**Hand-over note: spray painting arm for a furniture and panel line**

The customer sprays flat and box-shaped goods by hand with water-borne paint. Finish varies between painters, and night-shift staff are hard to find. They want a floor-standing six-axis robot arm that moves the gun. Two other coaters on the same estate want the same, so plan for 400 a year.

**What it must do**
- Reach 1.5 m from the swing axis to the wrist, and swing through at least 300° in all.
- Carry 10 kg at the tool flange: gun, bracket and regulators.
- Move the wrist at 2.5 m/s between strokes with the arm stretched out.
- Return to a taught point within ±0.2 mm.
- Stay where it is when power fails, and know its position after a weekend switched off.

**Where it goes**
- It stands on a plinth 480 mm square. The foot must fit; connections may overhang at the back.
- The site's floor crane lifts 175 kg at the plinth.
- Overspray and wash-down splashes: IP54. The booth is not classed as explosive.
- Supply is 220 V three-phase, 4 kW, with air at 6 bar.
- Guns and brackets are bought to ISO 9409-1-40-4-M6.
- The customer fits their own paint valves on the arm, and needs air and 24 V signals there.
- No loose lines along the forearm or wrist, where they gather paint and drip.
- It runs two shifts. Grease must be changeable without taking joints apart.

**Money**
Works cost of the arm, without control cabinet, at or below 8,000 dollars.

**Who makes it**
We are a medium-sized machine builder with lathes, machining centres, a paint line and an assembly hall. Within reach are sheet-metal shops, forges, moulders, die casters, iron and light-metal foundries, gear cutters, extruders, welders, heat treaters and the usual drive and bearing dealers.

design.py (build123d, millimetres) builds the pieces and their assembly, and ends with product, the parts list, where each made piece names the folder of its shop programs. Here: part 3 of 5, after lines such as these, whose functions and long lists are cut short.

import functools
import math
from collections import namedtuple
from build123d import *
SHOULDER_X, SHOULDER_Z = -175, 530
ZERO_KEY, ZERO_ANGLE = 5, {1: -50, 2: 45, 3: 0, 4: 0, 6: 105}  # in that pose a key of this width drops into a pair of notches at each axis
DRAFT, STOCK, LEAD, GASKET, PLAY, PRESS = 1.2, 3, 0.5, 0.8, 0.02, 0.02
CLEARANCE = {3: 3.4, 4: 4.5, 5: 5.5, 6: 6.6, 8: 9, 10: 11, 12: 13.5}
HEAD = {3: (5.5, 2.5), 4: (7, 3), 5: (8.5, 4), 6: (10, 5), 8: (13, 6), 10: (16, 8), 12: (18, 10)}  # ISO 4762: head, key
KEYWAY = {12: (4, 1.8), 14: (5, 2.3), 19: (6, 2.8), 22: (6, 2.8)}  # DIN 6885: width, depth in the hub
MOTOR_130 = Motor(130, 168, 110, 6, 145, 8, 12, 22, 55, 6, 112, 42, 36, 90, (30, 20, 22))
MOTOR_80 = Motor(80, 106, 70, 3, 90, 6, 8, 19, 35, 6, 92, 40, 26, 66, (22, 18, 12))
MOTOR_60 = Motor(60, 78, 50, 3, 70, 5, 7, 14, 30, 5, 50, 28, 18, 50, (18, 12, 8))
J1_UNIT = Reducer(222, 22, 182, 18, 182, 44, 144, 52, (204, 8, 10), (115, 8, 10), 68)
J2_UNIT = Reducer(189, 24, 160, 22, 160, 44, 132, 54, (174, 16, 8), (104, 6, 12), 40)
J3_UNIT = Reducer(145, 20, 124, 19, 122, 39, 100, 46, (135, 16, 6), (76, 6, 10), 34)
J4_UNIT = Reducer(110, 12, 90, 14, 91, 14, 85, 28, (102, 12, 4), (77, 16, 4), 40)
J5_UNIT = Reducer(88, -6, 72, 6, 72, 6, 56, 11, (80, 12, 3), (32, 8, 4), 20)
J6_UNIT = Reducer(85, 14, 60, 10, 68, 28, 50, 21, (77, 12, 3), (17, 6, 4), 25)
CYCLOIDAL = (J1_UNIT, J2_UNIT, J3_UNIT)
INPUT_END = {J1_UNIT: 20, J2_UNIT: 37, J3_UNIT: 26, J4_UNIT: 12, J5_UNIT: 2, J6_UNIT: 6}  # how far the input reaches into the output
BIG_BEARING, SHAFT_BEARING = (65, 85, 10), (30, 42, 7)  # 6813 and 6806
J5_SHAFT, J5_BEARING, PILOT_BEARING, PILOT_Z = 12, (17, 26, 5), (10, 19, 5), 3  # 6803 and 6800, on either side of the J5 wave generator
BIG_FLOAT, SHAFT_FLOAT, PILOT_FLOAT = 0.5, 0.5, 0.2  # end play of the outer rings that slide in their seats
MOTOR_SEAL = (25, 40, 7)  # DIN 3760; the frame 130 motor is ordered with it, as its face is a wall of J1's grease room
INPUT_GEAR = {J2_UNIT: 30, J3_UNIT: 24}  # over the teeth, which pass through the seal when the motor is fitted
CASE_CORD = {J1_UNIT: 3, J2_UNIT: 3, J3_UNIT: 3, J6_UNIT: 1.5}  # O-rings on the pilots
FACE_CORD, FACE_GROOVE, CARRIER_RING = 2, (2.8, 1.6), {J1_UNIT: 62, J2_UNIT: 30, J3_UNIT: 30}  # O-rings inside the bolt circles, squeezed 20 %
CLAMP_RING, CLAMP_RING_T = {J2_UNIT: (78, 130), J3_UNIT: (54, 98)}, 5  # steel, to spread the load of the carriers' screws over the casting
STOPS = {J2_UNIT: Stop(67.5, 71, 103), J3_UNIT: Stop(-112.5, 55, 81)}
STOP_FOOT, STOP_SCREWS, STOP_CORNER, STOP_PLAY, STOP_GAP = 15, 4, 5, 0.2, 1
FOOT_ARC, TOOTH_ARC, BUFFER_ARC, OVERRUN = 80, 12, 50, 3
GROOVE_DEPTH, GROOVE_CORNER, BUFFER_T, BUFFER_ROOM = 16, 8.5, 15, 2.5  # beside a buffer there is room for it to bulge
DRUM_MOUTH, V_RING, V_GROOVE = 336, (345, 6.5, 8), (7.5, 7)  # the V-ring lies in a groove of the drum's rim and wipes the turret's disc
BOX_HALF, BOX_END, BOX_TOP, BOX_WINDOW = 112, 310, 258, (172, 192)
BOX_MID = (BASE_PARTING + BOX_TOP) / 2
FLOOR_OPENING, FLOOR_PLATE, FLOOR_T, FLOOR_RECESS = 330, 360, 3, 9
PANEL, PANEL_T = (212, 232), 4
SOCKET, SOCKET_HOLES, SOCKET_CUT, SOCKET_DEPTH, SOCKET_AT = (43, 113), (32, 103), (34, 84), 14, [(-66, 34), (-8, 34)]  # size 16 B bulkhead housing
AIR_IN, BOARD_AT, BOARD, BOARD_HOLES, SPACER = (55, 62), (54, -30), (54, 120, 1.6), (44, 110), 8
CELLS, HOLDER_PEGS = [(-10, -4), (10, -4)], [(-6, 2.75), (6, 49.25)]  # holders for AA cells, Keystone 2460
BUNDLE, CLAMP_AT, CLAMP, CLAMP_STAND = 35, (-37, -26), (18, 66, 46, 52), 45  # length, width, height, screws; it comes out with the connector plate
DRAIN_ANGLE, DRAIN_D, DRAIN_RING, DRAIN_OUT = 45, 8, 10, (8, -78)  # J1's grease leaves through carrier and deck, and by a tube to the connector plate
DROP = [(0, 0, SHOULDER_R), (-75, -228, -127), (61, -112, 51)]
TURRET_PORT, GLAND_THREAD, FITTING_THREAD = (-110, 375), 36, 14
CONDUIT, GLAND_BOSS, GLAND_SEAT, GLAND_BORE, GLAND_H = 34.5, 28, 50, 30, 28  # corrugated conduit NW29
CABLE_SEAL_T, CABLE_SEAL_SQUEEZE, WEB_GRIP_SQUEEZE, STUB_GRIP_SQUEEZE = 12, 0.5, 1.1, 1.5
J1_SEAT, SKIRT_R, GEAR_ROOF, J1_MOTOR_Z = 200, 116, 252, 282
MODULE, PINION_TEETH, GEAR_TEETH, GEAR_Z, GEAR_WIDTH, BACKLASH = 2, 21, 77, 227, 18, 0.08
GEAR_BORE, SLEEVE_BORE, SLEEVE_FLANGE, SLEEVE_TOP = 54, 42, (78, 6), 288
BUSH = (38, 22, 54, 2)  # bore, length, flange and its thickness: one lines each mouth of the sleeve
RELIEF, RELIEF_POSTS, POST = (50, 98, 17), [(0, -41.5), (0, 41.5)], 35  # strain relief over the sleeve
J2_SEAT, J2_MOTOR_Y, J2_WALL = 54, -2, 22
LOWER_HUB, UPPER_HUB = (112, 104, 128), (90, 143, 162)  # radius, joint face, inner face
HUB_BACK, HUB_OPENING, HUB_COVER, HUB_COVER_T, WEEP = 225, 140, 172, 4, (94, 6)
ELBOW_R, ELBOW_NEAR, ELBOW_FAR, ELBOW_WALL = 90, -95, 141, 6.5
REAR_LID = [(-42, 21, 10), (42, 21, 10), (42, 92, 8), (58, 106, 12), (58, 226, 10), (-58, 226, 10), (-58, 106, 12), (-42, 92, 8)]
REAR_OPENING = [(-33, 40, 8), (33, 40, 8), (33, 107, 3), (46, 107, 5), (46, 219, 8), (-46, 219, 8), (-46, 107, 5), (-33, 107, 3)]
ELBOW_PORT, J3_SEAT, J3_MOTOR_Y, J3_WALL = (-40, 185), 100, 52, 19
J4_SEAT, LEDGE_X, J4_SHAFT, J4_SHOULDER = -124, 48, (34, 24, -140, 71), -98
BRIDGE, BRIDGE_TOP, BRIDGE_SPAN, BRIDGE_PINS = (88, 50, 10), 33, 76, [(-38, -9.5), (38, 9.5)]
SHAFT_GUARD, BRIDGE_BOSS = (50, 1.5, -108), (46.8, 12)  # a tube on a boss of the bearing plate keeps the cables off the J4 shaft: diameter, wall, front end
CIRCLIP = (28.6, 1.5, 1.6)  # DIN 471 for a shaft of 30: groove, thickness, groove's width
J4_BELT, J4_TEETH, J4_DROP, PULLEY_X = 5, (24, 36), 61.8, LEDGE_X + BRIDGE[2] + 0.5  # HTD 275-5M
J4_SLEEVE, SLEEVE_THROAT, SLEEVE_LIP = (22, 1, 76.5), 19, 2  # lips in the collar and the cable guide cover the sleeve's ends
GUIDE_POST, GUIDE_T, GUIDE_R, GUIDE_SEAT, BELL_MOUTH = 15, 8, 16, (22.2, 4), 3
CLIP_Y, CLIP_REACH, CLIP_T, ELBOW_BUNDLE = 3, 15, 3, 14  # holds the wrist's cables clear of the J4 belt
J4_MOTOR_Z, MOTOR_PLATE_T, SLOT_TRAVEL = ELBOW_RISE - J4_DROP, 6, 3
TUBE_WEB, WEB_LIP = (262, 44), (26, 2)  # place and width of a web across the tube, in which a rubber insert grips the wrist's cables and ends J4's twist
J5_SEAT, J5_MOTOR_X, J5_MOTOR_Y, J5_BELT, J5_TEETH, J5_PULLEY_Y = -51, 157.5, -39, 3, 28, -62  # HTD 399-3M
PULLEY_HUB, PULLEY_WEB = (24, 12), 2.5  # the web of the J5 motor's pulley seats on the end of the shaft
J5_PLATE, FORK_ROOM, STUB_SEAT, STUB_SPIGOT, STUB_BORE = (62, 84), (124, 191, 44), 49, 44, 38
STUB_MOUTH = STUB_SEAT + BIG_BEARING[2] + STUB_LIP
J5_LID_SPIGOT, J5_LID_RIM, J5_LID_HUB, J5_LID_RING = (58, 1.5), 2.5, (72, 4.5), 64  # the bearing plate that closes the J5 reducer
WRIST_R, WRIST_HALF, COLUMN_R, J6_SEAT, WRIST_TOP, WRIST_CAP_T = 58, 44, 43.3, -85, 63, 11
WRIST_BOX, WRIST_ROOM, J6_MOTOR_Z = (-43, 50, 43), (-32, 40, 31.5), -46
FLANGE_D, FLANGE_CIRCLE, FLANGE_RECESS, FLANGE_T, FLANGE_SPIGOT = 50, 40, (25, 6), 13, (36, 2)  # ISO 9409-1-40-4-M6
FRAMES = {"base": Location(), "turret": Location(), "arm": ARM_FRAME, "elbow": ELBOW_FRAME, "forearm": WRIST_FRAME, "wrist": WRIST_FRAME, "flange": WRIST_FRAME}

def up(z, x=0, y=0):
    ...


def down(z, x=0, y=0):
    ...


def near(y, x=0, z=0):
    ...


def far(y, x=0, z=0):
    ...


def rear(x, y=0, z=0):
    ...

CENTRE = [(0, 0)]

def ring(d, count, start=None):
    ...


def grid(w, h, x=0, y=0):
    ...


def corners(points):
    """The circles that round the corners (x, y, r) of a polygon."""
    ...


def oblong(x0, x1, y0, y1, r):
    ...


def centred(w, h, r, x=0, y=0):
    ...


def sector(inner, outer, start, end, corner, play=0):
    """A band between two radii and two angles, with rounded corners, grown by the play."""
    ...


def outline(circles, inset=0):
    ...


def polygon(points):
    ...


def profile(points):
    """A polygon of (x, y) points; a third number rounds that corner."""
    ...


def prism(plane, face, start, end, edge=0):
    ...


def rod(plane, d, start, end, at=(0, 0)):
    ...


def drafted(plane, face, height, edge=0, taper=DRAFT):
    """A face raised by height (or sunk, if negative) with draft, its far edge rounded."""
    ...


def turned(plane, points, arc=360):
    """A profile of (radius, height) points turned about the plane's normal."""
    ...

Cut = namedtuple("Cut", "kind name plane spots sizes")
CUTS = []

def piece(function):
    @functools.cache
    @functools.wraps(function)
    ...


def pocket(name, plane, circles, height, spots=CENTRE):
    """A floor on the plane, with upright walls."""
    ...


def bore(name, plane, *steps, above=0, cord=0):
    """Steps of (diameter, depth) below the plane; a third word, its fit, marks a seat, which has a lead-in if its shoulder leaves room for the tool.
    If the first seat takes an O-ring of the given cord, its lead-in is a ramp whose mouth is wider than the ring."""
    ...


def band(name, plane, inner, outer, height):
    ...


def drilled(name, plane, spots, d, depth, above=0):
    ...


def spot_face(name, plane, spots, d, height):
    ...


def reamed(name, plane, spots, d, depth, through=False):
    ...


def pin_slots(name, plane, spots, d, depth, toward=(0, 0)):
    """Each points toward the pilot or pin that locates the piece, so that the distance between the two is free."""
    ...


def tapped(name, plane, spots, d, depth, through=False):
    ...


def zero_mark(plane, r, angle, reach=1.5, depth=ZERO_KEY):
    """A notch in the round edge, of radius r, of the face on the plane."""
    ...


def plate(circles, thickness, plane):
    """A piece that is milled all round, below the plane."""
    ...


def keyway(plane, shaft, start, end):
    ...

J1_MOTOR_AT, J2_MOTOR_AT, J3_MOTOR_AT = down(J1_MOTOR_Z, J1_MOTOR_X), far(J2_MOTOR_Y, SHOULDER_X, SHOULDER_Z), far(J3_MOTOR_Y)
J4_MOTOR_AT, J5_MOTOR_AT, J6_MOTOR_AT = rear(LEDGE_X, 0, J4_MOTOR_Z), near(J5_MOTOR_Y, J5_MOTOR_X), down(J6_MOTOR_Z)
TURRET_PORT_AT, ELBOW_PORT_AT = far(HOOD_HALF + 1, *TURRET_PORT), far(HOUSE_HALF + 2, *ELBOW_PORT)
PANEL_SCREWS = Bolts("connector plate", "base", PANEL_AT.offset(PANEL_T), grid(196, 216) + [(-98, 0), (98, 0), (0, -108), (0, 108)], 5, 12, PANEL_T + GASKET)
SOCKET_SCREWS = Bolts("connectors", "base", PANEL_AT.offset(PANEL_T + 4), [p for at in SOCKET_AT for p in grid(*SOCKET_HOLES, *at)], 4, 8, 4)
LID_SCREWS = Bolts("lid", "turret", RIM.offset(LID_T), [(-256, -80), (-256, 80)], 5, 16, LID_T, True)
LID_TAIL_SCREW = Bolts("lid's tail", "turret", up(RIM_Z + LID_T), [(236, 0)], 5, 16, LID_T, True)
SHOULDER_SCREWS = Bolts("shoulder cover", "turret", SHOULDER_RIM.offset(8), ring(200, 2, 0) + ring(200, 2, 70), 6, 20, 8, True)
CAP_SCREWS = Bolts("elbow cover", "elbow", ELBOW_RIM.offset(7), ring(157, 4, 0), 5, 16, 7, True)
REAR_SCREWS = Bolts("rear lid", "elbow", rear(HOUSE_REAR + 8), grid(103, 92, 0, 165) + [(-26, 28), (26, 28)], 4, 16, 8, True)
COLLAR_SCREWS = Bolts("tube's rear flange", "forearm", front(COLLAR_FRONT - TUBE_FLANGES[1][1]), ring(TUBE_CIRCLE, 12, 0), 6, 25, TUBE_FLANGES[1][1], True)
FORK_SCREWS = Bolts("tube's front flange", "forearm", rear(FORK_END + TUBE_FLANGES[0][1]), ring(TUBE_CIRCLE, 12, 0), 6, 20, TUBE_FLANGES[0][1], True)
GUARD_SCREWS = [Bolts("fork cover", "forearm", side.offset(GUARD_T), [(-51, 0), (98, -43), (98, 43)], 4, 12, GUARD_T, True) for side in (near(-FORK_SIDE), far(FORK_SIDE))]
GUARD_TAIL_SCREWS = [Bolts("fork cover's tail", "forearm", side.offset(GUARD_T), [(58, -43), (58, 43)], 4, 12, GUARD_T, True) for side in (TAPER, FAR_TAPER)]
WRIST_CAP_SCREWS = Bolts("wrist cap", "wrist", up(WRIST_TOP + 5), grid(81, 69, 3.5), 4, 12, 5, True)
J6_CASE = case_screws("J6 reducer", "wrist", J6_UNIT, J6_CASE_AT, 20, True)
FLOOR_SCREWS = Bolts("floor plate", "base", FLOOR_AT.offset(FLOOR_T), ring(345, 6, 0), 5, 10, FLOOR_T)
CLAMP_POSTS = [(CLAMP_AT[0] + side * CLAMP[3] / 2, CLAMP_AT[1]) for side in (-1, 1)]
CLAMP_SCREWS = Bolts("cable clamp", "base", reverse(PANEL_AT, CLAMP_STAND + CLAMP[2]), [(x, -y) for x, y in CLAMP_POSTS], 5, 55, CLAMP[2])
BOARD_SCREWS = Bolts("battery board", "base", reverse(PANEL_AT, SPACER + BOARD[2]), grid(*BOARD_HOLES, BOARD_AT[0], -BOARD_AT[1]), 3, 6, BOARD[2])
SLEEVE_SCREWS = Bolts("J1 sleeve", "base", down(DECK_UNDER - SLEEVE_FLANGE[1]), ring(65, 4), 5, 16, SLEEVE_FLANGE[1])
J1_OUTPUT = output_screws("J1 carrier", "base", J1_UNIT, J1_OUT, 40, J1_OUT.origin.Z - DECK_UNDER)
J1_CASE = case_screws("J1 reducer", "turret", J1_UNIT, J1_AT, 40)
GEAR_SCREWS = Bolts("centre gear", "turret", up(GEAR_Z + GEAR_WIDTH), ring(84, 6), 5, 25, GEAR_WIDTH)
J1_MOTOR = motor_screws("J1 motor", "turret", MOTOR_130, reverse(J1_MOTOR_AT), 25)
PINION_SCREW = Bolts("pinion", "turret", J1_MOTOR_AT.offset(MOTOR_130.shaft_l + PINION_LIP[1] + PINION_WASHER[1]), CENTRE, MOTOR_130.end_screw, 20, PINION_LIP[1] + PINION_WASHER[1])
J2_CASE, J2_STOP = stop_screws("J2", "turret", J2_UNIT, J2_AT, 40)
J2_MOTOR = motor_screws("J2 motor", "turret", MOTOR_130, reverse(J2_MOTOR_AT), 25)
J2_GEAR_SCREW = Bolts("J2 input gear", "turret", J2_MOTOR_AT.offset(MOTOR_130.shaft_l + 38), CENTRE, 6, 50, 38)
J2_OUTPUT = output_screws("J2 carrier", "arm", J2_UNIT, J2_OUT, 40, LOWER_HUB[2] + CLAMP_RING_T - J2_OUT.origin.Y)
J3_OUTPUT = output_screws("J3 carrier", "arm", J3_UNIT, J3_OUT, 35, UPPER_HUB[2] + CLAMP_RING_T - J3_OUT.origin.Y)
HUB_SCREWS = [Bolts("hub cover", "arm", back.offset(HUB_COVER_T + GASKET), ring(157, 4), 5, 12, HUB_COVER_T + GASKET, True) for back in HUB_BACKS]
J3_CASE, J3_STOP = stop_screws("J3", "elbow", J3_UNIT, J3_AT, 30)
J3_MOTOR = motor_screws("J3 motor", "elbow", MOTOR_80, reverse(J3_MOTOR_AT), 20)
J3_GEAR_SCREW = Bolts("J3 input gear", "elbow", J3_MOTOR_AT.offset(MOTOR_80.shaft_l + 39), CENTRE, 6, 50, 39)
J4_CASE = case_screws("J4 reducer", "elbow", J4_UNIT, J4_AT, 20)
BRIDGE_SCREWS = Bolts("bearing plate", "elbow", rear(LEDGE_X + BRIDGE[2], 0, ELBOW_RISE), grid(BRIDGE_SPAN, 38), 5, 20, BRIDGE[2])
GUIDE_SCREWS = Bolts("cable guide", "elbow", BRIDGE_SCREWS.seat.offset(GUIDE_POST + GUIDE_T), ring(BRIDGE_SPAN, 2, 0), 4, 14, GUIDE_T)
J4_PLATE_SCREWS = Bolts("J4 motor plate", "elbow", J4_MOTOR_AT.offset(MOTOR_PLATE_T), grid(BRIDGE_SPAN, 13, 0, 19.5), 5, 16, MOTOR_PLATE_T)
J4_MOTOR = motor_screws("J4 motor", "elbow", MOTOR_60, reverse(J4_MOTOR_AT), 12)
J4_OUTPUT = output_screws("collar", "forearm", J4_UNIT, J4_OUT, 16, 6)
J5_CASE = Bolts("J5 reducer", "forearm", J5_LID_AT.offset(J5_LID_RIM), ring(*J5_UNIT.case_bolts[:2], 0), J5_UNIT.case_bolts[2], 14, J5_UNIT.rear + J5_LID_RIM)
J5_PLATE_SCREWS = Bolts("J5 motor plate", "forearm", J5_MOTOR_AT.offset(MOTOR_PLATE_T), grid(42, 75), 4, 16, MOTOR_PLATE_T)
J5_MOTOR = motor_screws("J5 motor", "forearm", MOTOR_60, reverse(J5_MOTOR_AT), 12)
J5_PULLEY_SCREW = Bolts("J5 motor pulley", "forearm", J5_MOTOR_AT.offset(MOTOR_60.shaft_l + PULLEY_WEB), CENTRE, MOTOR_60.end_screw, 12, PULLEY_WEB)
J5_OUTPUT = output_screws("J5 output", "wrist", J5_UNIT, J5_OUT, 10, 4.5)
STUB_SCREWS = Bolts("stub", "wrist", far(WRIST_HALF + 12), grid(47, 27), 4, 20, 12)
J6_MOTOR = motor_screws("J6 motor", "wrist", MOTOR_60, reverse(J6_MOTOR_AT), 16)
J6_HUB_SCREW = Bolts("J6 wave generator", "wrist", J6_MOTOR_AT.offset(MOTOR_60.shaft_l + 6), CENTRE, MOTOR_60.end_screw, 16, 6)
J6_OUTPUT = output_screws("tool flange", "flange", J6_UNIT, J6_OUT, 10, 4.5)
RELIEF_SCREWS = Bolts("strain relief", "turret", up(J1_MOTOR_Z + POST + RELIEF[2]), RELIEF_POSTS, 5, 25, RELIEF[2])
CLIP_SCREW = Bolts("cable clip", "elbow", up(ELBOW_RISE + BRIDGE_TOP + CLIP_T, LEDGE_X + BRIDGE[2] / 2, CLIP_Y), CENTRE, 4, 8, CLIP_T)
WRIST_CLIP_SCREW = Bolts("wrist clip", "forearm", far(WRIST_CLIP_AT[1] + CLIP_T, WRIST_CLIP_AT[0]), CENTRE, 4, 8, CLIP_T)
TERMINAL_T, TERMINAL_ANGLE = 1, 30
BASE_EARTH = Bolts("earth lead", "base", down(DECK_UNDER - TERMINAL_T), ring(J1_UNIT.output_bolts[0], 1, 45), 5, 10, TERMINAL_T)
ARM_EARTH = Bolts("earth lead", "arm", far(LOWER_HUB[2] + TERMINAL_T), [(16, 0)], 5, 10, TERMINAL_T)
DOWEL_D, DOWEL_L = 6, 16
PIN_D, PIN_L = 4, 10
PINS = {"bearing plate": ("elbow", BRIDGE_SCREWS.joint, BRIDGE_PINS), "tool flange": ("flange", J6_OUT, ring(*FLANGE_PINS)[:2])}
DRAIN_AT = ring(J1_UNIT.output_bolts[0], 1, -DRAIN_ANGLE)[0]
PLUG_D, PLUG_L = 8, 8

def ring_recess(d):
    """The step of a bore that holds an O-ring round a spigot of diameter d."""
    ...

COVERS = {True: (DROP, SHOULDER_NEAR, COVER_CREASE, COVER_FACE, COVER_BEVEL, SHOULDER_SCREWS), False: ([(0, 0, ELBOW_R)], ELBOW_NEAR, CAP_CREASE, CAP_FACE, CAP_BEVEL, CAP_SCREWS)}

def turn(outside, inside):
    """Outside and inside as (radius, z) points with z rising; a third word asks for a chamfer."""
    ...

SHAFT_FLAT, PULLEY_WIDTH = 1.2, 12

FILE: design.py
@piece
def make_j5_bearing_plate():
    (spigot, height), (hub, top), (_, outer, width), r = J5_LID_SPIGOT, J5_LID_HUB, J5_BEARING, J5_UNIT.outer / 2
    with BuildPart() as lid:
        turn([((spigot - PLAY) / 2, -height, "c"), ((spigot - PLAY) / 2, 0), (r, 0), (r, J5_LID_RIM), (hub / 2, J5_LID_RIM), (hub / 2, top, "c")],
             [(outer / 2, -height, "c"), (outer / 2, width - height), (outer / 2 - 1.5, width - height), (outer / 2 - 1.5, top)])
        drilled("screw holes", up(J5_LID_RIM), J5_CASE.spots, CLEARANCE[J5_CASE.d], J5_LID_RIM)
    return lid.part


@piece
def make_tool_flange():
    (spigot, height), (recess, depth), r, top = FLANGE_SPIGOT, FLANGE_RECESS, FLANGE_D / 2, FLANGE_T + FLANGE_SPIGOT[1]
    with BuildPart() as flange:
        turn([((spigot - PLAY) / 2, 0, "c"), ((spigot - PLAY) / 2, height), (r, height, "c"), (r, top, "c")], [(0, 0), (0, top - depth), (recess / 2, top - depth), (recess / 2, top, "c")])
        tapped("threads for the tool", up(top), ring(FLANGE_CIRCLE, 4), 6, 9)
        reamed("dowel hole", up(top), ring(FLANGE_CIRCLE, 1, 0), 6, 7)
        spot_face("seats of the screws", up(J6_OUTPUT.grip), J6_OUTPUT.spots, HEAD[J6_OUTPUT.d][0] + 0.5, top - depth - J6_OUTPUT.grip)
        drilled("screw holes", up(J6_OUTPUT.grip), J6_OUTPUT.spots, CLEARANCE[J6_OUTPUT.d], J6_OUTPUT.grip)
        zero_mark(up(top), r, -ZERO_ANGLE[6], 0.5)
        pin_slots("pin slot", down(0), [(x, -y) for x, y in PINS["tool flange"][2]], PIN_D, PIN_L / 2 + 0.5)
    return flange.part


# ---- Milled plates of the belt drives, and the stops
def motor_plate(circles, screws, way):
    with BuildPart() as motor:
        plate(circles, MOTOR_PLATE_T, up(MOTOR_PLATE_T))
        bore("pilot of the motor", up(MOTOR_PLATE_T), (MOTOR_60.pilot, MOTOR_PLATE_T, "H7"))
        tapped("threads for the motor", up(MOTOR_PLATE_T), ring(MOTOR_60.circle, 4), MOTOR_60.screw, MOTOR_PLATE_T, through=True)
        dx, dy, r = way[0] * SLOT_TRAVEL / 2, way[1] * SLOT_TRAVEL / 2, CLEARANCE[screws.d] / 2
        pocket("slots that tension the belt", up(-0.5), [(-dx, -dy, r), (dx, dy, r)], MOTOR_PLATE_T + 0.5, screws.spots)
    return motor.part


@piece
def make_j4_motor_plate():
    points = [(-31, -31, 3), (31, -31, 3), (31, 6.5, 6.5), (44, 6.5, 3), (44, 33, 3), (-44, 33, 3), (-44, 6.5, 3), (-31, 6.5, 6.5)]
    return motor_plate(corners(points), J4_PLATE_SCREWS, (0, 1))


@piece
def make_j5_motor_plate():
    return motor_plate(centred(*J5_PLATE, 6), J5_PLATE_SCREWS, (1, 0))


@piece
def make_bearing_plate():
    """Its face toward the pulley is on z = 0, and its top edge toward -y. The reducer locates the shaft, so the bearing's outer ring slides in its seat."""
    (width, height, thickness), (_, outer, depth), (boss, rise) = BRIDGE, SHAFT_BEARING, BRIDGE_BOSS
    with BuildPart() as bridge:
        plate(oblong(-width / 2, width / 2, -BRIDGE_TOP, height / 2, 5), thickness + rise, up(thickness + rise))
        band("face round the boss", up(thickness), boss, math.hypot(width, 2 * BRIDGE_TOP) + 2, rise)
        bore("seat of the bearing", up(thickness + rise), (outer, rise + depth + SHAFT_FLOAT, "H7"), (outer - 4, rise + thickness))
        drilled("screw holes", up(thickness), BRIDGE_SCREWS.spots, CLEARANCE[BRIDGE_SCREWS.d], thickness)
        locating, clocking = ((x, -y) for x, y in BRIDGE_PINS)
        reamed("pin hole", up(thickness), [locating], PIN_D, PIN_L / 2 + 0.5)
        pin_slots("pin slot", up(thickness), [clocking], PIN_D, PIN_L / 2 + 0.5, toward=locating)
        tapped("threads for the guide's posts", up(thickness), GUIDE_SCREWS.spots, GUIDE_SCREWS.d, thickness, through=True)
        tapped("thread for the cable clip", near(-BRIDGE_TOP, CLIP_Y, thickness / 2), CENTRE, CLIP_SCREW.d, CLIP_SCREW.depth)
    return bridge.part


@piece
def make_cable_guide():
    """It carries the free end of the J4 sleeve, and its bell mouth, on z = 0, leads the cables in."""
    ends = [(x, y, 6) for x, y in GUIDE_SCREWS.spots]
    with BuildPart() as guide:
        plate([ends[0], (0, 0, GUIDE_R), ends[1], (0, 0, GUIDE_R)], GUIDE_T, up(GUIDE_T))
        bore("seat of the sleeve", up(GUIDE_T), GUIDE_SEAT, (SLEEVE_THROAT, GUIDE_T))
        fillet(guide.faces().sort_by(Axis.Z)[0].inner_wires()[0].edges(), BELL_MOUTH)
        CUTS.append(Cut("round_over", "bell mouth", down(0), CENTRE, dict(d=SLEEVE_THROAT, r=BELL_MOUTH)))
        drilled("screw holes", up(GUIDE_T), GUIDE_SCREWS.spots, CLEARANCE[GUIDE_SCREWS.d], GUIDE_T)
    return guide.part


def stop_height(unit):
    seat, (_, face, _) = (J2_SEAT, LOWER_HUB) if unit is J2_UNIT else (J3_SEAT, UPPER_HUB)
    return face + GROOVE_DEPTH - STOP_GAP - seat - unit.flange


def stop_dog(unit):
    """It stands on z = 0, bent round the joint's axis, with its tooth on -y; the tooth's flanks are radial, and it reaches in over the reducer's nose."""
    (circle, count, d), (_, inner, outer), height = unit.case_bolts, STOPS[unit], stop_height(unit)
    start, end, nose = 90 - FOOT_ARC / 2, 90 + FOOT_ARC / 2, unit.nose - unit.flange + STOP_GAP
    with BuildPart() as dog:
        plate(sector(inner, outer, start, end, STOP_CORNER), height, down(0))
        pocket("room for the reducer's nose", down(nose), sector(unit.nose_d / 2 - 24, unit.nose_d / 2 + LEAD, start - 10, end + 10, 10.1), nose)
        drilled("screw holes", down(0), ring(circle, count, 90 - (STOP_SCREWS - 1) * 180 / count)[:STOP_SCREWS], CLEARANCE[d], STOP_FOOT)
        for side in (-1, 1):
            pocket("top of the foot", up(STOP_FOOT), outline(centred(70, 66, 10.1, side * 35, 5 - (inner + outer) / 2)).moved(Rot(0, 0, side * TOOTH_ARC / 2)), height)
    return dog.part


@piece
def make_j2_stop():
    return stop_dog(J2_UNIT)


@piece
def make_j3_stop():
    return stop_dog(J3_UNIT)


# ---- Sheet pieces and gaskets
def sheet(face, thickness, holes=(), windows=(), threads=()):
    with BuildPart() as cut:
        with BuildSketch():
            add(face)
            for window in windows:
                add(window, mode=Mode.SUBTRACT)
            for spots, d in holes:
                with Locations(spots):
                    Circle(d / 2, mode=Mode.SUBTRACT)
        extrude(amount=thickness)
        CUTS.append(Cut("sheet", "blank", Plane.XY, CENTRE, dict(face=cut.faces().sort_by(Axis.Z)[0], thickness=thickness)))
        for name, spots, d in threads:
            tapped(name, up(thickness), spots, d, thickness, through=True)
    return cut.part


def through(screws):
    return screws.spots, CLEARANCE[screws.d]


@piece
def make_connector_plate():
    threads = [("threads for the connectors", SOCKET_SCREWS.spots, SOCKET_SCREWS.d), ("threads for the spacers", grid(*BOARD_HOLES, *BOARD_AT), 3), ("threads for the clamp's posts", CLAMP_POSTS, CLAMP_SCREWS.d),
               ("threads of the air fitting and the drain", [AIR_IN, DRAIN_OUT], FITTING_THREAD)]
    return sheet(outline(centred(*PANEL, 5)), PANEL_T, [through(PANEL_SCREWS)], [outline(centred(*SOCKET_CUT, 2, *at)) for at in SOCKET_AT], threads)


@piece
def make_floor_plate():
    return sheet(outline([(0, 0, FLOOR_PLATE / 2)]), FLOOR_T, [through(FLOOR_SCREWS)])


def clamp_ring(unit, screws):
    hole, outer = CLAMP_RING[unit]
    return sheet(outline([(0, 0, outer / 2)]), CLAMP_RING_T, [through(screws), (CENTRE, hole)])


@piece
def make_j2_clamp_ring():
    return clamp_ring(J2_UNIT, J2_OUTPUT)


@piece
def make_j3_clamp_ring():
    return clamp_ring(J3_UNIT, J3_OUTPUT)


def buffer(unit):
    _, inner, outer = STOPS[unit]
    inset = BUFFER_ROOM - STOP_GAP
    return sheet(sector(inner + inset, outer - inset, -BUFFER_ARC / 2, BUFFER_ARC / 2, GROOVE_CORNER - BUFFER_ROOM + LEAD), BUFFER_T)


@piece
def make_j2_buffer():
    return buffer(J2_UNIT)


@piece
def make_j3_buffer():
    return buffer(J3_UNIT)


@piece
def make_hub_cover():
    return sheet(outline([(0, 0, HUB_COVER / 2)]), HUB_COVER_T, [through(HUB_SCREWS[0])], threads=[("thread of the gland", CENTRE, GLAND_THREAD)])


# The floor plate and the kinked rims of the turret lid and the fork covers are bedded in liquid gasket, which has no thickness here
GASKET_SHEET = 1  # squeezed to GASKET


@piece
def make_panel_gasket():
    return sheet(outline(centred(*PANEL, 5)), GASKET_SHEET, [through(PANEL_SCREWS)], [outline(centred(*BOX_WINDOW, 12))])


def lugged(circles, rim, screws):
    """The window of a gasket, which leaves a lug round each screw."""
    lugs = [outline([(x, y, 7), (x * 1.2, y * 1.2, 9)]) for x, y in screws.spots]
    return outline(circles, rim).cut(*lugs)


@piece
def make_shoulder_gasket():
    return sheet(outline(DROP, 2.8), GASKET_SHEET, [through(SHOULDER_SCREWS)], [lugged(DROP, 10, SHOULDER_SCREWS)])


@piece
def make_elbow_gasket():
    return sheet(outline([(0, 0, ELBOW_R)], 2.8), GASKET_SHEET, [through(CAP_SCREWS)], [lugged([(0, 0, ELBOW_R)], 9, CAP_SCREWS)])


@piece
def make_lid_gasket():
    return sheet(outline(corners(REAR_LID), 0.3), GASKET_SHEET, [through(REAR_SCREWS)], [outline(corners(REAR_OPENING))])


@piece
def make_hub_gasket():
    return sheet(outline([(0, 0, HUB_COVER / 2)]), GASKET_SHEET, [through(HUB_SCREWS[0]), (CENTRE, HUB_OPENING)])


@piece
def make_wrist_gasket():
    x0, x1, half = WRIST_BOX
    return sheet(outline(oblong(x0, x1, -half, half, 7), 0.3), GASKET_SHEET, [through(WRIST_CAP_SCREWS)], [outline(oblong(x0 + 11, x1 - 11, 9 - half, half - 9, 10.5))])


@piece
def make_battery_board():  # two ER14505 cells in holders, two diodes, a resettable fuse and six plugs are placed on it
    return sheet(profile(grid(*BOARD[:2])), BOARD[2], [(grid(*BOARD_HOLES), 3.2), ([(x + a, y + b) for x, y in CELLS for a, b in HOLDER_PEGS], 2.6)])


# ---- Servo motors: the flange's face on z = 0, the shaft toward +z, the plugs on +x
def motor_section(motor):
    with BuildSketch() as section:
        Rectangle(motor.frame, motor.frame)
        Circle(motor.corner / 2, mode=Mode.INTERSECT)
        r = HEAD[motor.screw][0] / 2 + 1.2
        add([outline([(x, y, r), (x * 1.4, y * 1.4, r + 2)]) for x, y in ring(motor.circle, 4)], mode=Mode.SUBTRACT)
    return section.sketch


def rotor_d(motor):
    return round(motor.frame * 0.5)


def plug_at(motor, encoder):
    """The middle of a plug's side face, where its cable leaves toward +y."""
    width, length, height = motor.plug
    z = -motor.stator - (motor.brake + motor.encoder / 2 if encoder else motor.brake / 2)
    return Vector(motor.frame / 2 + height / 2, width / 2, z)


@functools.cache
def make_stator(motor):
    with BuildPart() as stator:
        with BuildSketch():
            Rectangle(motor.frame, motor.frame)
            Circle(motor.corner / 2, mode=Mode.INTERSECT)
            with Locations(ring(motor.circle, 4)):
                Circle(CLEARANCE[motor.screw] / 2, mode=Mode.SUBTRACT)
        extrude(amount=-motor.flange)
        extrude(motor_section(motor), amount=-motor.stator)
        add(turned(Plane.XY, [(0, 0), (motor.pilot / 2 - 0.01, 0), (motor.pilot / 2 - 0.01, motor.pilot_h), (0, motor.pilot_h)]))
        add(rod(Plane.XY, rotor_d(motor) + 1, 9.9 - motor.stator, -motor.flange - 3.9), mode=Mode.SUBTRACT)
        add(rod(Plane.XY, motor.shaft + 3.06, -motor.stator, motor.pilot_h), mode=Mode.SUBTRACT)
        if motor is MOTOR_130:
            add(rod(up(motor.pilot_h), MOTOR_SEAL[1], -MOTOR_SEAL[2], 0), mode=Mode.SUBTRACT)
    return stator.part


@functools.cache
def make_rotor(motor):
    r, core, (key, _) = motor.shaft / 2, rotor_d(motor) / 2, KEYWAY[motor.shaft]
    brake, code = -motor.stator - motor.brake / 2, -motor.stator - motor.brake - motor.encoder / 2
    with BuildPart() as rotor:
        add(turned(Plane.XY, [(0, code), (core * 0.8, code), (core * 0.8, code + 1.5), (r / 2, code + 1.5), (r / 2, brake - 2), (core * 1.2, brake - 2), (core * 1.2, brake + 2), (r + 1.5, brake + 2), (r + 1.5, 10 - motor.stator),
                              (core, 10 - motor.stator), (core, -motor.flange - 4), (r + 1.5, -motor.flange - 4), (r + 1.5, motor.pilot_h), (r, motor.pilot_h), (r, motor.shaft_l - LEAD), (r - LEAD, motor.shaft_l), (0, motor.shaft_l)]))
        add(prism(rear(0, 0, (motor.shaft_l + motor.pilot_h) / 2 + 1), outline(centred(key - 0.02, motor.shaft_l - motor.pilot_h - 6, 2)), r - 3, r + key * 0.4))
        add(rod(up(motor.shaft_l), motor.end_screw, -16, 0), mode=Mode.SUBTRACT)
    return rotor.part


def plug(motor, encoder):
    width, length, height = motor.plug
    at = plug_at(motor, encoder)
    return prism(rear(0, 0, at.Z), outline(centred(width, length, 2)), motor.cap / 2 - 4 if encoder else motor.frame / 2 - 1, motor.frame / 2 + height)


@functools.cache
def make_brake(motor):
    start, middle = -motor.stator, -motor.stator - motor.brake / 2
    with BuildPart() as brake:
        extrude(motor_section(motor).moved(Pos(0, 0, start)), amount=-motor.brake)
        add(plug(motor, False))
        add([rod(Plane.XY, motor.shaft + 4, start - motor.brake, start), rod(Plane.XY, rotor_d(motor) * 1.2 + 2, middle - 2.3, middle + 2.3)], mode=Mode.SUBTRACT)
    return brake.part


@functools.cache
def make_encoder(motor):
    start = -motor.stator - motor.brake
    with BuildPart() as encoder:
        add(drafted(up(start), outline([(0, 0, motor.cap / 2)]), -motor.encoder, 3))
        add(plug(motor, True))
        add(rod(Plane.XY, rotor_d(motor), start - motor.encoder + 3, start), mode=Mode.SUBTRACT)
    return encoder.part


# ---- Reducers: the seat on z = 0, the output toward +z
OUTPUT_THREAD = {J1_UNIT: 22, J2_UNIT: 19, J3_UNIT: 17, J4_UNIT: 12, J5_UNIT: 7, J6_UNIT: 7}
GEAR_LENGTH, END_GAP = 14, 0.5


def output_back(unit):
    return {J4_UNIT: 3, J5_UNIT: 2, J6_UNIT: 3}.get(unit, 0) - unit.rear


def output_face(unit):
    return unit.face - FLANGE_SPIGOT[1] if unit is J6_UNIT else unit.face


def waist_of(unit):
    """The step in which the main bearing holds the output: its radius and its two ends."""
    end = min(unit.nose, unit.face) - 3
    return unit.output / 2 + 2.5, max(end - 8, output_back(unit) + 1), end


def groove_at(unit):
    return -min(6, unit.rear / 2)


def case_ring(unit):
    """Bore and cord of the O-ring on the pilot, which is squeezed 20 %."""
    return unit.pilot - CASE_CORD[unit] * 5 / 3, CASE_CORD[unit]


def face_groove(plane, hole):
    width, depth = FACE_GROOVE
    return turned(plane, grid(width, 2 * depth, (hole + FACE_CORD) / 2))

@functools.cache
def make_case(unit):
    """Only J4's is closed at the back, where it has the bearing and the seal of its input."""
    (circle, count, d), (r, z0, z1), bore_r = unit.case_bolts, waist_of(unit), unit.output / 2 + 0.3
    pilot, nose, outer, t = (unit.pilot - PLAY) / 2, (unit.nose_d - PLAY) / 2, unit.outer / 2, unit.flange
    boss = [(pilot, -unit.rear), (pilot, 0)] if t > 0 else []
    shell = [*boss, (outer, min(t, 0)), (outer, max(t, 0)), (nose, max(t, 0)), (nose, unit.nose)]
    inside = [(bore_r, unit.nose), (bore_r, z1 + 0.05), (r + 0.03, z1 + 0.05), (r + 0.03, z0 - 0.05), (bore_r, z0 - 0.05)]
    back = [(bore_r, 2.5 - unit.rear), (unit.bore / 2 + 0.03, 2.5 - unit.rear), (unit.bore / 2 + 0.03, -unit.rear)] if unit is J4_UNIT else [(bore_r, -unit.rear)]
    with BuildPart() as case:
        add(turned(Plane.XY, shell + inside + back))
        add([rod(Plane.XY, CLEARANCE[d], min(t, 0), max(t, 0), spot) for spot in ring(circle, count)], mode=Mode.SUBTRACT)
        if unit in CASE_CORD:
            add(turned(up(groove_at(unit)), grid(CASE_CORD[unit] * 1.6, CASE_CORD[unit] * 4 / 3, unit.pilot / 2)), mode=Mode.SUBTRACT)
        if unit is J5_UNIT:
            add([rod(up(-unit.rear), J5_LID_SPIGOT[0], 0, J5_LID_SPIGOT[1] + 0.3), face_groove(up(-unit.rear), J5_LID_RING)], mode=Mode.SUBTRACT)
    return case.part


@functools.cache
def make_output(unit):
    (circle, count, d), (r, z0, z1), out = unit.output_bolts, waist_of(unit), (unit.output - PLAY) / 2
    start, end, room = output_back(unit), INPUT_END[unit] + END_GAP, (unit.bore / 2 if unit in CYCLOIDAL else unit.output / 2 - 5) + 0.03
    hole = {J1_UNIT: 25, J2_UNIT: 8, J3_UNIT: 8, J4_UNIT: 22}.get(unit, 0)
    face, teeth = unit.face, INPUT_GEAR.get(unit, 0) / 2 + 0.03
    inside = [(teeth, end), (teeth, end - GEAR_LENGTH), (room, end - GEAR_LENGTH - 4)] if unit in INPUT_GEAR else [(room, end)]
    with BuildPart() as output:
        add(turned(Plane.XY, [(room, start), (out, start), (out, z0), (r, z0), (r, z1), (out, z1), (out, face), (hole, face), (hole, end), *inside]))
        add([rod(up(output_face(unit)), d, -OUTPUT_THREAD[unit], 0, spot) for spot in ring(circle, count)], mode=Mode.SUBTRACT)
        if unit in CYCLOIDAL:
            add([rod(up(face), DOWEL_D, -DOWEL_L / 2, 0, (circle / 2, 0)), face_groove(up(face), CARRIER_RING[unit])], mode=Mode.SUBTRACT)
        if unit is J1_UNIT:
            add([rod(Plane.XY, DRAIN_D, start, face, DRAIN_AT), rod(up(face), ring_recess(DRAIN_RING)[0] - 1, -FACE_GROOVE[1], 0, DRAIN_AT)], mode=Mode.SUBTRACT)
        if unit is J5_UNIT:
            floor = PILOT_Z + PILOT_BEARING[2] + PILOT_FLOAT
            add([rod(Plane.XY, PILOT_BEARING[1], 0, floor), rod(Plane.XY, PILOT_BEARING[1] - 4, 0, floor + END_GAP)], mode=Mode.SUBTRACT)
        if unit is J6_UNIT:
            add(rod(up(face), FLANGE_SPIGOT[0], -FLANGE_SPIGOT[1], 0), mode=Mode.SUBTRACT)
            add([rod(up(output_face(unit)), PIN_D, -PIN_L / 2, 0, spot) for spot in PINS["tool flange"][2]], mode=Mode.SUBTRACT)
    return output.part


def make_j1_input():
    """The hollow sun shaft that carries the centre gear."""
    top, r = J1_SEAT - GEAR_Z, J1_UNIT.bore / 2
    with BuildPart() as shaft:
        add(turned(Plane.XY, [(25, top - 3), ((GEAR_BORE - PLAY) / 2, top - 3), ((GEAR_BORE - PLAY) / 2, top), (49, top), (49, -J1_UNIT.rear - 0.1), (r, -J1_UNIT.rear - 0.1), (r, INPUT_END[J1_UNIT]), (25, INPUT_END[J1_UNIT])]))
        add([rod(up(top), GEAR_SCREWS.d, 0, 9, spot) for spot in GEAR_SCREWS.spots], mode=Mode.SUBTRACT)
    return shaft.part


@functools.cache
def make_input_gear(unit, motor, seal, gap):
    """On the motor's shaft; gap is from the motor's face to the reducer's seat. The hub's cone opens the seal's lip."""
    start, bottom, end = motor.pilot_h + 2 - gap, motor.shaft_l - gap, INPUT_END[unit]
    r, hub, tip, screw = (motor.shaft + PLAY) / 2, seal[0] / 2, INPUT_GEAR[unit] / 2, CLEARANCE[motor.end_screw] / 2
    with BuildPart() as gear:
        add(turned(Plane.XY, [(r, start), (hub, start), (hub, bottom), (hub - 1.5, bottom + 5), (tip - 3, bottom + 8), (tip - 3, end - GEAR_LENGTH), (tip, end - GEAR_LENGTH), (tip, end - LEAD), (tip - LEAD, end),
                              (screw, end), (screw, bottom), (r, bottom)]))
        keyway(Plane.XY, motor.shaft, start, bottom)
    return gear.part


def wave_generator(unit):
    r, cam, z = unit.bore / 2, unit.output / 2 - 5, output_back(unit) + 0.1
    return [(r, z), (cam, z), (cam, INPUT_END[unit])]


def make_j4_input():
    """It lies between the shaft's shoulder and the circlip."""
    r, start, end = SHAFT_BEARING[0] / 2, J4_SEAT - J4_SHOULDER, INPUT_END[J4_UNIT]
    with BuildPart() as hub:
        add(turned(Plane.XY, [(J4_UNIT.bore / 2, start), *wave_generator(J4_UNIT), (r, end), (r, start + LEAD), (r + LEAD, start)]))
        add(prism(Plane.XY, profile(grid(3, 14, r - SHAFT_FLAT + 1.52)), start + 2, end))
    return hub.part


def make_j5_input():
    """Wave generator and shaft, with a bearing seat on either side of the cam."""
    r, (key, _), end = J5_SHAFT / 2, KEYWAY[J5_SHAFT], J5_PULLEY_Y - J5_SEAT - PULLEY_WIDTH + 1
    step, shoulder, seat, pilot, face = end + PULLEY_WIDTH - 2, J5_LID_SPIGOT[1] - J5_UNIT.rear, J5_BEARING[0] / 2, PILOT_BEARING[0] / 2, INPUT_END[J5_UNIT]
    with BuildPart() as shaft:
        add(turned(Plane.XY, [(0, end), (r, end), (r, step), (seat, step), (seat, shoulder), (J5_UNIT.bore / 2, shoulder), *wave_generator(J5_UNIT),
                              (pilot + 1.5, face), (pilot + 1.5, PILOT_Z), (pilot, PILOT_Z), (pilot, PILOT_Z + PILOT_BEARING[2]), (0, PILOT_Z + PILOT_BEARING[2])]))
        add(prism(rear(0, 0, (end + step) / 2), outline(centred(key - 0.02, 9, 1.5)), r - 3, r + key * 0.4))
    return shaft.part


def make_j6_input():
    """Its end screw draws it onto the end of the motor's shaft; the seal runs on its hub."""
    face, end, r, hub = J6_SEAT - J6_MOTOR_Z, INPUT_END[J6_UNIT], (MOTOR_60.shaft + PLAY) / 2, J6_UNIT.bore / 2
    start, bottom, screw, head = face + MOTOR_60.pilot_h + 1, face + MOTOR_60.shaft_l, CLEARANCE[J6_HUB_SCREW.d] / 2, HEAD[J6_HUB_SCREW.d][0] / 2 + 1
    seat = bottom + J6_HUB_SCREW.grip
    with BuildPart() as cam:
        add(turned(Plane.XY, [(r, start), (hub - 1, start), (hub, start + 3), *wave_generator(J6_UNIT), (head, end), (head, seat), (screw, seat), (screw, bottom), (r, bottom)]))
        keyway(Plane.XY, MOTOR_60.shaft, start, bottom)
    return cam.part


# ---- Belts and pulleys, HTD
SET_SCREW = {J4_BELT: (4, 6), J5_BELT: (3, 4)}


def tip_r(pitch, teeth):
    return pitch * teeth / math.tau - {3: 0.38, 5: 0.57}[pitch]


def pulley_blank(pitch, teeth, flanged, inset=0):
    """From z = 0, less the inset on each side. Only a motor's pulley has flanges, so that the slack belt slides off the other."""
    r = tip_r(pitch, teeth)
    with BuildPart() as pulley:
        with BuildSketch(up(inset)):
            Circle(r)
            with PolarLocations(r - pitch * 0.1, teeth):
                Circle(pitch * 0.3, mode=Mode.SUBTRACT)
        extrude(amount=PULLEY_WIDTH - 2 * inset)
        if flanged:
            add([rod(Plane.XY, 2 * r + 4.4, z, z + 1) for z in (0, PULLEY_WIDTH - 1)])
    return pulley.part


def make_j5_motor_pulley():
    """Its end screw draws it onto the end of the motor's shaft, which sets it in line with the other."""
    (hub, length), screw = PULLEY_HUB, J5_PULLEY_SCREW.d
    bottom = J5_PULLEY_Y - J5_MOTOR_Y + MOTOR_60.shaft_l
    with BuildPart() as pulley:
        add([pulley_blank(J5_BELT, J5_TEETH, True), rod(Plane.XY, hub, -length, 0)])
        add([rod(Plane.XY, MOTOR_60.shaft + PLAY, -length, bottom), rod(Plane.XY, CLEARANCE[screw], bottom, PULLEY_WIDTH), rod(Plane.XY, HEAD[screw][0] + 2, bottom + PULLEY_WEB, PULLEY_WIDTH)], mode=Mode.SUBTRACT)
        keyway(Plane.XY, MOTOR_60.shaft, -length, bottom)
    return pulley.part


@functools.cache
def make_pulley(pitch, teeth, hole, flanged, inset=0):
    """The set screw lies on +y."""
    with BuildPart() as pulley:
        add(pulley_blank(pitch, teeth, flanged, inset))
        if hole in KEYWAY:
            keyway(Plane.XY, hole, 0, PULLEY_WIDTH)
        else:
            add(rod(Plane.XY, hole + 4, LEDGE_X + SHAFT_BEARING[2] - PULLEY_X, 0))
        add([rod(Plane.XY, hole + PLAY, -5, PULLEY_WIDTH), rod(far(0, 0, PULLEY_WIDTH / 2), SET_SCREW[pitch][0], 0, 30)], mode=Mode.SUBTRACT)
    return pulley.part


def make_belt(pitch, teeth, distance):
    wheels = [(0, 0, tip_r(pitch, teeth[0]) + 0.01), (distance, 0, tip_r(pitch, teeth[1]) + 0.01)]
    with BuildPart() as belt:
        with BuildSketch():
            add(outline(wheels, -0.36 * pitch))
            add(outline(wheels), mode=Mode.SUBTRACT)
        extrude(amount=9)
    return belt.part


# ---- Standard parts
@functools.cache
def make_screw(d, length):
    head, key = HEAD[d]
    with BuildPart() as screw:
        add(turned(Plane.XY, [(0, -length), (d / 2 - 0.4, -length), (d / 2, 0.4 - length), (d / 2, 0), (head / 2, 0), (head / 2, 0.9 * d), (head / 2 - 0.1 * d, d), (0, d)]))
        with BuildSketch(up(d)):
            RegularPolygon(key / 2, 6, major_radius=False)
        extrude(amount=-0.55 * d, mode=Mode.SUBTRACT)
    return screw.part


@functools.cache
def make_set_screw(d, length):
    with BuildPart() as screw:
        add(turned(Plane.XY, [(0, -length), (d / 2 - 0.4, -length), (d / 2, 0.4 - length), (d / 2, 0), (0, 0)]))
        with BuildSketch():
            RegularPolygon(d / 4, 6, major_radius=False)
        extrude(amount=-0.45 * length, mode=Mode.SUBTRACT)
    return screw.part


@functools.cache
def make_dowel(d, length):
    with BuildPart() as dowel:
        add(turned(Plane.XY, [(0, 0), (d / 2, 0), (d / 2, length), (0, length)]))
        chamfer(dowel.edges().filter_by(GeomType.CIRCLE), d / 10)
    return dowel.part


GLAND_NUT, FITTING_NUT = (GLAND_THREAD, 44, 5), (FITTING_THREAD, 17, 3)  # thread, across flats, height


@functools.cache
def make_nut(d, across, height):
    with BuildPart() as nut:
        with BuildSketch():
            RegularPolygon(across / 2, 6, major_radius=False)
            Circle(d / 2, mode=Mode.SUBTRACT)
        extrude(amount=height)
    return nut.part


def make_grease_plug():
    with BuildPart() as screw:
        add([rod(Plane.XY, PLUG_D, -PLUG_L, 0), rod(Plane.XY, PLUG_D + 4, 0, 3)])
        with BuildSketch(up(3)):
            RegularPolygon(2, 6, major_radius=False)
        extrude(amount=-4, mode=Mode.SUBTRACT)
    return screw.part


def make_washer(hole, outer, thickness):
    with BuildPart() as washer:
        with BuildSketch():
            Circle(outer / 2)
            Circle(hole / 2, mode=Mode.SUBTRACT)
        extrude(amount=thickness)
    return washer.part


@functools.cache
def make_bearing_ring(sizes, inner):
    hole, outer, width = sizes
    wall, gap = (outer - hole) / 2, 0 if inner else 0.03
    split, track = hole / 2 + 0.35 * wall + gap, hole / 2 + 0.75 * wall + gap
    side = hole / 2 if inner else outer / 2
    with BuildPart() as race:
        add(turned(up(width / 2), [(side, -width / 2), (split, -width / 2), (split, -width / 4 - gap), (track, -width / 4 - gap), (track, width / 4 + gap), (split, width / 4 + gap), (split, width / 2), (side, width / 2)]))
    return race.part


def make_lip_seal(sizes):
    hole, outer, width = sizes
    r, o = hole / 2, outer / 2
    with BuildPart() as seal:
        add(turned(Plane.XY, [(r + 0.8, 0), (o, 0), (o, width), (o - 1.5, width), (o - 1.5, 1.5), (r + 2.4, 1.5), (r + 2, width - 1), (r + 0.8, width - 1), (r - 0.2, width - 2.5), (r + 0.8, width - 4)]))
    return seal.part


def make_v_ring():
    """As fitted: stretched onto its seat, with its lip pressed 0.5 into the face that it wipes."""
    (d, width, height), r = V_RING, V_RING[0] / 2
    with BuildPart() as seal:
        add(turned(Plane.XY, [(r, 0), (r + width - 1.5, 0), (r + width - 1.5, 3.6), (r + 1.6, 4.4), (r + width, height - 0.5), (r + width, height + 0.5), (r + width - 1, height + 0.5), (r, 5.4)]))
    return seal.part


def make_circlip():
    groove, thickness, _ = CIRCLIP
    with BuildPart() as clip:
        with BuildSketch():
            with Locations((-0.8, 0)):
                Circle(groove / 2 + 2.7)
            with Locations(grid(0, 6.5, groove / 2 + 2.2)[1:3]):
                Circle(2.6)
                Circle(1, mode=Mode.SUBTRACT)
            Circle(groove / 2, mode=Mode.SUBTRACT)
            Rectangle(groove, 1.5, align=(Align.MIN, Align.CENTER), mode=Mode.SUBTRACT)
        extrude(amount=thickness)
    return clip.part


def make_bush():
    hole, length, flange, t = BUSH
    with BuildPart() as bush:
        add(turned(Plane.XY, [(hole / 2, t - length), (SLEEVE_BORE / 2 - LEAD, t - length), (SLEEVE_BORE / 2, t + 1 - length), (SLEEVE_BORE / 2, 0), (flange / 2, 0), (flange / 2, t), (hole / 2, t, t)]))
    return bush.part


@functools.cache
def make_o_ring(hole, cord):
    with BuildPart() as o_ring:
        Torus((hole + cord) / 2, cord / 2)
    return o_ring.part


def make_lifting_eye():
    with BuildPart() as eye:  # DIN 580 M8
        add(turned(Plane.XY, [(0, -13), (4, -13), (4, 0), (10, 0), (10, 3), (6, 8), (0, 8)]))
        with Locations(near(0, 0, 21).location):
            Torus(14, 3.5)
    return eye.part


def fitting(thread, length, across, collar, d, height, hole):
    with BuildPart() as body:
        with BuildSketch():
            RegularPolygon(across / 2, 6, major_radius=False)
        extrude(amount=collar)
        add([rod(Plane.XY, thread, -length, 0), drafted(Plane.XY, outline([(0, 0, d / 2)]), height, 1.5)])
        if hole:
            add(rod(Plane.XY, hole, -length, height), mode=Mode.SUBTRACT)
    return body.part


def make_gland():
    with BuildPart() as gland:
        add(fitting(GLAND_THREAD, 9, 42, 7, 41.5, GLAND_H, GLAND_BORE))
        add(rod(Plane.XY, CONDUIT + 0.6, 6, GLAND_H), mode=Mode.SUBTRACT)
    return gland.part


def make_cable_seal(lines, seat=GLAND_BORE, squeeze=CABLE_SEAL_SQUEEZE):
    """A rubber insert, slit to a hole for each line, which it grips when it is pressed into its seat."""
    with BuildPart() as seal:
        with BuildSketch():
            Circle(seat / 2 + squeeze)
            for x, y, d in lines:
                with Locations((x, y)):
                    Circle(d / 2, mode=Mode.SUBTRACT)
        extrude(amount=CABLE_SEAL_T / 2, both=True)
        if squeeze > LEAD:  # the seat's own chamfer is then too small to lead it in
            chamfer(seal.edges().filter_by(GeomType.CIRCLE).group_by(SortBy.RADIUS)[-1], squeeze)
    return seal.part


def make_drain_fitting():
    return fitting(DRAIN_D, 7, 13, 4, 12.6, 16, DRAIN_D - 3)


def make_drain_outlet():
    return fitting(FITTING_THREAD, 8, 17, 4, 15, 9, 0)


def make_air_fitting():
    return fitting(FITTING_THREAD, 8, 17, 5, 15, 13, 6.2)


def make_air_elbow():
    """Its leg, for the tube, points to -y."""
    leg = near(0, 0, 18)
    with BuildPart() as elbow:
        add(fitting(FITTING_THREAD, 8, 17, 6, 11, 14, 0))
        add(turned(leg, [(0, -7), (7, -7, 4), (7, 16), (5, 16), (5, 18), (6.5, 18), (6.5, 20), (0, 20)]))
        add([rod(Plane.XY, 6.2, -8, 18), rod(leg, 6, -4, 20)], mode=Mode.SUBTRACT)
    return elbow.part


def make_user_socket():
    return fitting(FITTING_THREAD, 8, 17, 3, 16, 9, 0)


SPACERS = {"Spacer": (3, SPACER, 5.5, 3), "Post": (5, POST, 8, 8), "Clamp post": (5, CLAMP_STAND, 8, PANEL_T), "Guide post": (4, GUIDE_POST, 7, 6)}  # thread, height, across flats, stud


@functools.cache
def make_spacer(d, height, across, stud):
    with BuildPart() as spacer:
        with BuildSketch():
            RegularPolygon(across / 2, 6, major_radius=False)
        extrude(amount=height)
        add(rod(Plane.XY, d, -stud, 0))
        add(rod(up(height), d, -2 * d, 0), mode=Mode.SUBTRACT)
    return spacer.part


POWER_CONTACTS = [(3, 3, (9, 15), 7.5, 4), (4, 3, (7, 15), 0, 1.6), (4, 3, (7, 4), -26, 1.6)]  # columns, rows, pitch, place and diameter
SIGNAL_CONTACTS = [(6, 12, (4.5, 5.5), 0, 1.6)]
PIVOT_D, PIVOT_Y, PIVOT_Z = 5, 29, 17  # of the locking levers


def make_socket(contacts):
    with BuildPart() as socket:
        with BuildSketch():
            RectangleRounded(*SOCKET, 4)
            with Locations(grid(*SOCKET_HOLES)):
                Circle(CLEARANCE[4] / 2, mode=Mode.SUBTRACT)
        extrude(amount=4)
        add([prism(Plane.XY, outline(centred(SOCKET[0], 93, 4)), 0, 27), prism(Plane.XY, outline(centred(SOCKET_CUT[0] - 1, SOCKET_CUT[1] - 4, 2)), -SOCKET_DEPTH, 0)])
        add([rod(rear(0, y, PIVOT_Z), PIVOT_D, -SOCKET[0] / 2 - 2.5, SOCKET[0] / 2 + 2.5) for y in (-PIVOT_Y, PIVOT_Y)])
        add(prism(Plane.XY, outline(centred(35, 85, 2)), 14, 27), mode=Mode.SUBTRACT)
        for columns, rows, pitch, y, d in contacts:
            with Locations((0, y)), GridLocations(*pitch, columns, rows):
                add(rod(Plane.XY, d, 14, 24))
    return socket.part


def make_lever():
    half = SOCKET[0] / 2
    cheek = [(23, 12, 4), (50, 8, 8), (61, 22, 4), (50, 30, 6), (47, 47, 8), (30, 47, 3), (30, 39, 3), (41, 40, 4), (42, 24, 5), (23, 22, 4)]
    with BuildPart() as lever:
        add([prism(rear(0), polygon(cheek), s * half, s * (half + 1.5)) for s in (-1, 1)])
        add(prism(rear(0), profile([(55.5, 19.5), (66, 21), (66, 22.5), (55.5, 21)]), -half - 1, half + 1))
        add(rod(rear(0, PIVOT_Y, PIVOT_Z), PIVOT_D + PLAY, -SOCKET[0], SOCKET[0]), mode=Mode.SUBTRACT)
    return lever.part


def make_clamp():
    length, width, height, screws = CLAMP
    with BuildPart() as clamp:
        add(prism(Plane.XY, outline(centred(width, length, 4)), 0, height))
        add([rod(near(0, 0, height / 2), BUNDLE, -length, length), *(rod(Plane.XY, CLEARANCE[CLAMP_SCREWS.d], 0, height, spot) for spot in ring(screws, 2, 0))], mode=Mode.SUBTRACT)
    return clamp.part


def make_strain_relief():
    width, length, height = RELIEF
    with BuildPart() as frame:
        with BuildSketch():
            RectangleRounded(width, length, 6)
            Circle(BUNDLE / 2, mode=Mode.SUBTRACT)
            with Locations(RELIEF_POSTS):
                Circle(CLEARANCE[RELIEF_SCREWS.d] / 2, mode=Mode.SUBTRACT)
        extrude(amount=height)
    return frame.part


def make_clip(bundle):
    r = bundle / 2 + CLIP_T
    with BuildPart() as clip:
        with BuildSketch(rear(0)):
            add([profile([(-5, 0), (CLIP_REACH, 0), (CLIP_REACH, CLIP_T), (-5, CLIP_T)]), outline([(CLIP_REACH, r, r)])])
            add(outline([(CLIP_REACH, r, bundle / 2)]), mode=Mode.SUBTRACT)
        extrude(amount=BRIDGE[2] / 2, both=True)
        add(rod(Plane.XY, CLEARANCE[CLIP_SCREW.d], 0, CLIP_T), mode=Mode.SUBTRACT)
    return clip.part


BARREL, BARREL_L = Plane(Location((6, 0, 2.5), (0, 90 - TERMINAL_ANGLE, 0))), 9


def make_terminal():
    with BuildPart() as terminal:
        with BuildSketch():
            add(outline([(0, 0, 4.8), (7, 0, 2)]))
            Circle(2.65, mode=Mode.SUBTRACT)
        extrude(amount=TERMINAL_T)
        add(rod(BARREL, 4.4, 0, BARREL_L))
    return terminal.part


# ---- The harness. A way is a list of (body, point, direction) in that body's frame
def way(body, *steps):
    return [(body, Vector(*at), Vector(*toward).normalized()) for at, toward in steps]


def bend(start, end, toward, steps=6):
    """The steps of an arc that leaves start in the given direction."""
    arc = Edge.make_tangent_arc(start, toward, end)
    return [(arc @ (k / steps), arc % (k / steps)) for k in range(steps + 1)]


def through_grip(body, grip, hole):
    """Straight through a hole of a rubber insert, against the way that its plane looks."""
    return way(body, *((grip.from_local_coords((*hole[:2], side * CABLE_SEAL_T / 2)), -grip.z_dir) for side in (1, -1)))


def sections(steps, across):
    """The planes across a way, which follow it without twist; the first has its x toward `across`."""
    u, last = Vector(*across), None
    for body, at, toward in steps:
        at, toward = (FRAMES[body] * Pos(at)).position, toward.rotate(Axis.Y, FRAMES[body].orientation.Y)
        last = last or toward
        u, last = u - (last + toward) * (u.dot(toward) / (1 + last.dot(toward))), toward
        yield body, Plane(at, u, toward)


def strand(steps, place=(0, 0), across=(1, 2, 3)):
    """One line of a bundle, at its place in the bundle's section."""
    return [[body, [round(v, 1) for v in plane.from_local_coords(place[:2])], [round(v, 3) for v in plane.z_dir]] for body, plane in sections(steps, across)]


EAST, WEST, BACK, FORE, UP, DOWN = (1, 0, 0), (-1, 0, 0), (0, 1, 0), (0, -1, 0), (0, 0, 1), (0, 0, -1)
MOTOR_PLACES = {1: ("turret", MOTOR_130, J1_MOTOR_AT.location), 2: ("turret", MOTOR_130, J2_MOTOR_AT.location * Rot(0, 0, 90)),
                3: ("elbow", MOTOR_80, J3_MOTOR_AT.location * Rot(0, 0, -90)), 4: ("elbow", MOTOR_60, J4_MOTOR_AT.location * Rot(0, 0, -90)),
                5: ("forearm", MOTOR_60, J5_MOTOR_AT.location * Rot(0, 0, 90)), 6: ("wrist", MOTOR_60, J6_MOTOR_AT.location * Rot(0, 0, -90))}


def into_plug(axis, encoder, toward):
    body, motor, place = MOTOR_PLACES[axis]
    at = plug_at(motor, encoder)
    reach = motor.plug[1] / 2 if axis == 6 else at.Y
    return way(body, (tuple((place * Pos(at.X, 0, at.Z)).position - Vector(*toward) * reach), toward))


# The lines are torsion cable: power and encoder of J1 to J6 in turn, then user signals, air and earth. Each has its place (x, y, d) in each bundle.
# Power: 4 x 1.5 mm2 (J1, J2), 4 x 1 (J3), 4 x 0.5 (J4, J5) or 4 x 0.3 (J6), and a brake pair, shielded. Encoder and user: four shielded pairs. Earth: 2.5 mm2.
# Those of the wrist bear a twist of 360 degrees a metre; those of J6 are thin-walled and fine-stranded, for flexing at five diameters.
USER, AIR, EARTH = 12, 13, 14
IN_BUNDLE = [(-3.7, -9.6, 11), (4.5, -12.3, 6), (-4.7, 1.5, 11), (-10.7, 7.5, 6), (5.1, 2.8, 8.5), (7.1, 10.1, 6), (0.3, 9.4, 7), (-6.2, 11.6, 6),
             (12.4, -0.8, 7), (-13.2, -0.3, 6), (9.6, -7.8, 4.5), (-11.6, -6.2, 4), (3, -4.2, 6), (11.7, 6.1, 6), (3.8, 13.7, 3.5)]
IN_CONDUIT = [(-5.2, -8.1, 8.5), (-3.2, 0, 6), (3.7, -9.5, 7), (-10.9, -1.2, 6), (-8.2, 6.2, 7), (3.7, -1.4, 6), (5.8, 8.5, 4.5), (10.7, 2.5, 4), (-1.8, 10.8, 6), (9.9, -4.6, 6), (1.1, 3.8, 3.5)]
IN_SLEEVE = [(-3.1, -1.2, 7), (3.6, -1.2, 6), (-1.4, 4.4, 4.5), (2.9, 3.9, 4)]
IN_WEB, IN_STUB = [(-4, 6, 7), (5, 5, 6), (-4, -7, 4.5), (4, -7, 4)], [(0, 7, 4.5), (6, 2, 4)]
WEB_GRIP, STUB_GRIP = rear(TUBE_WEB[0] + CABLE_SEAL_T / 2), far(STUB_MOUTH - CABLE_SEAL_T / 2)
INSERT_X, FITTING_X = BOX_END + GASKET + PANEL_T - SOCKET_DEPTH, BOX_END + GASKET + PANEL_T - 8
IN_CLAMP = Vector(BOX_END + GASKET - CLAMP_STAND - CLAMP[2] / 2, CLAMP_AT[0], BOX_MID + CLAMP_AT[1])
# From the clamp the bundle lies in a loose turn on the floor: 0.9 m takes J1's 165 degrees, and lets the connector plate be drawn out to change the cells.
IN_BASE = (way("base", (IN_CLAMP + (0, 0, CLAMP[0] / 2), DOWN), (IN_CLAMP - (0, 0, CLAMP[0] / 2), DOWN), ((182, -48, 39), (-1, -0.3, 0)), ((85, -105, 38), (-0.83, -0.55, 0)), ((-25, -138, 38), WEST),
               ((-125, -62, 36), BACK), ((-65, 0, 34), EAST), ((0, 0, 100), UP), ((0, 0, SLEEVE_TOP), UP))
           + way("turret", ((0, 0, J1_MOTOR_Z + POST), UP), ((0, 0, RELIEF_SCREWS.seat.origin.Z), UP)))
# Each loop of conduit enters its hub on the axis, and crosses the arm's plane in the sector that the arm never sweeps.
HUB_GLAND = HUB_BACK + GASKET + HUB_COVER_T
SHOULDER_LOOP = (way("turret", ((TURRET_PORT[0], TURRET_PORT_AT.origin.Y + 7, TURRET_PORT[1]), BACK), ((TURRET_PORT[0], TURRET_PORT_AT.origin.Y + GLAND_H, TURRET_PORT[1]), BACK),
                     ((-76, 306, 352), (0, 0.87, -0.48)), ((-155, 496, 454), (-0.13, -0.08, 1)), ((-177, 359, 554), (-0.05, -0.97, -0.23)), ((SHOULDER_X, HUB_GLAND + GLAND_H, SHOULDER_Z), FORE))
                 + way("arm", ((0, HUB_GLAND + 7, 0), FORE)))
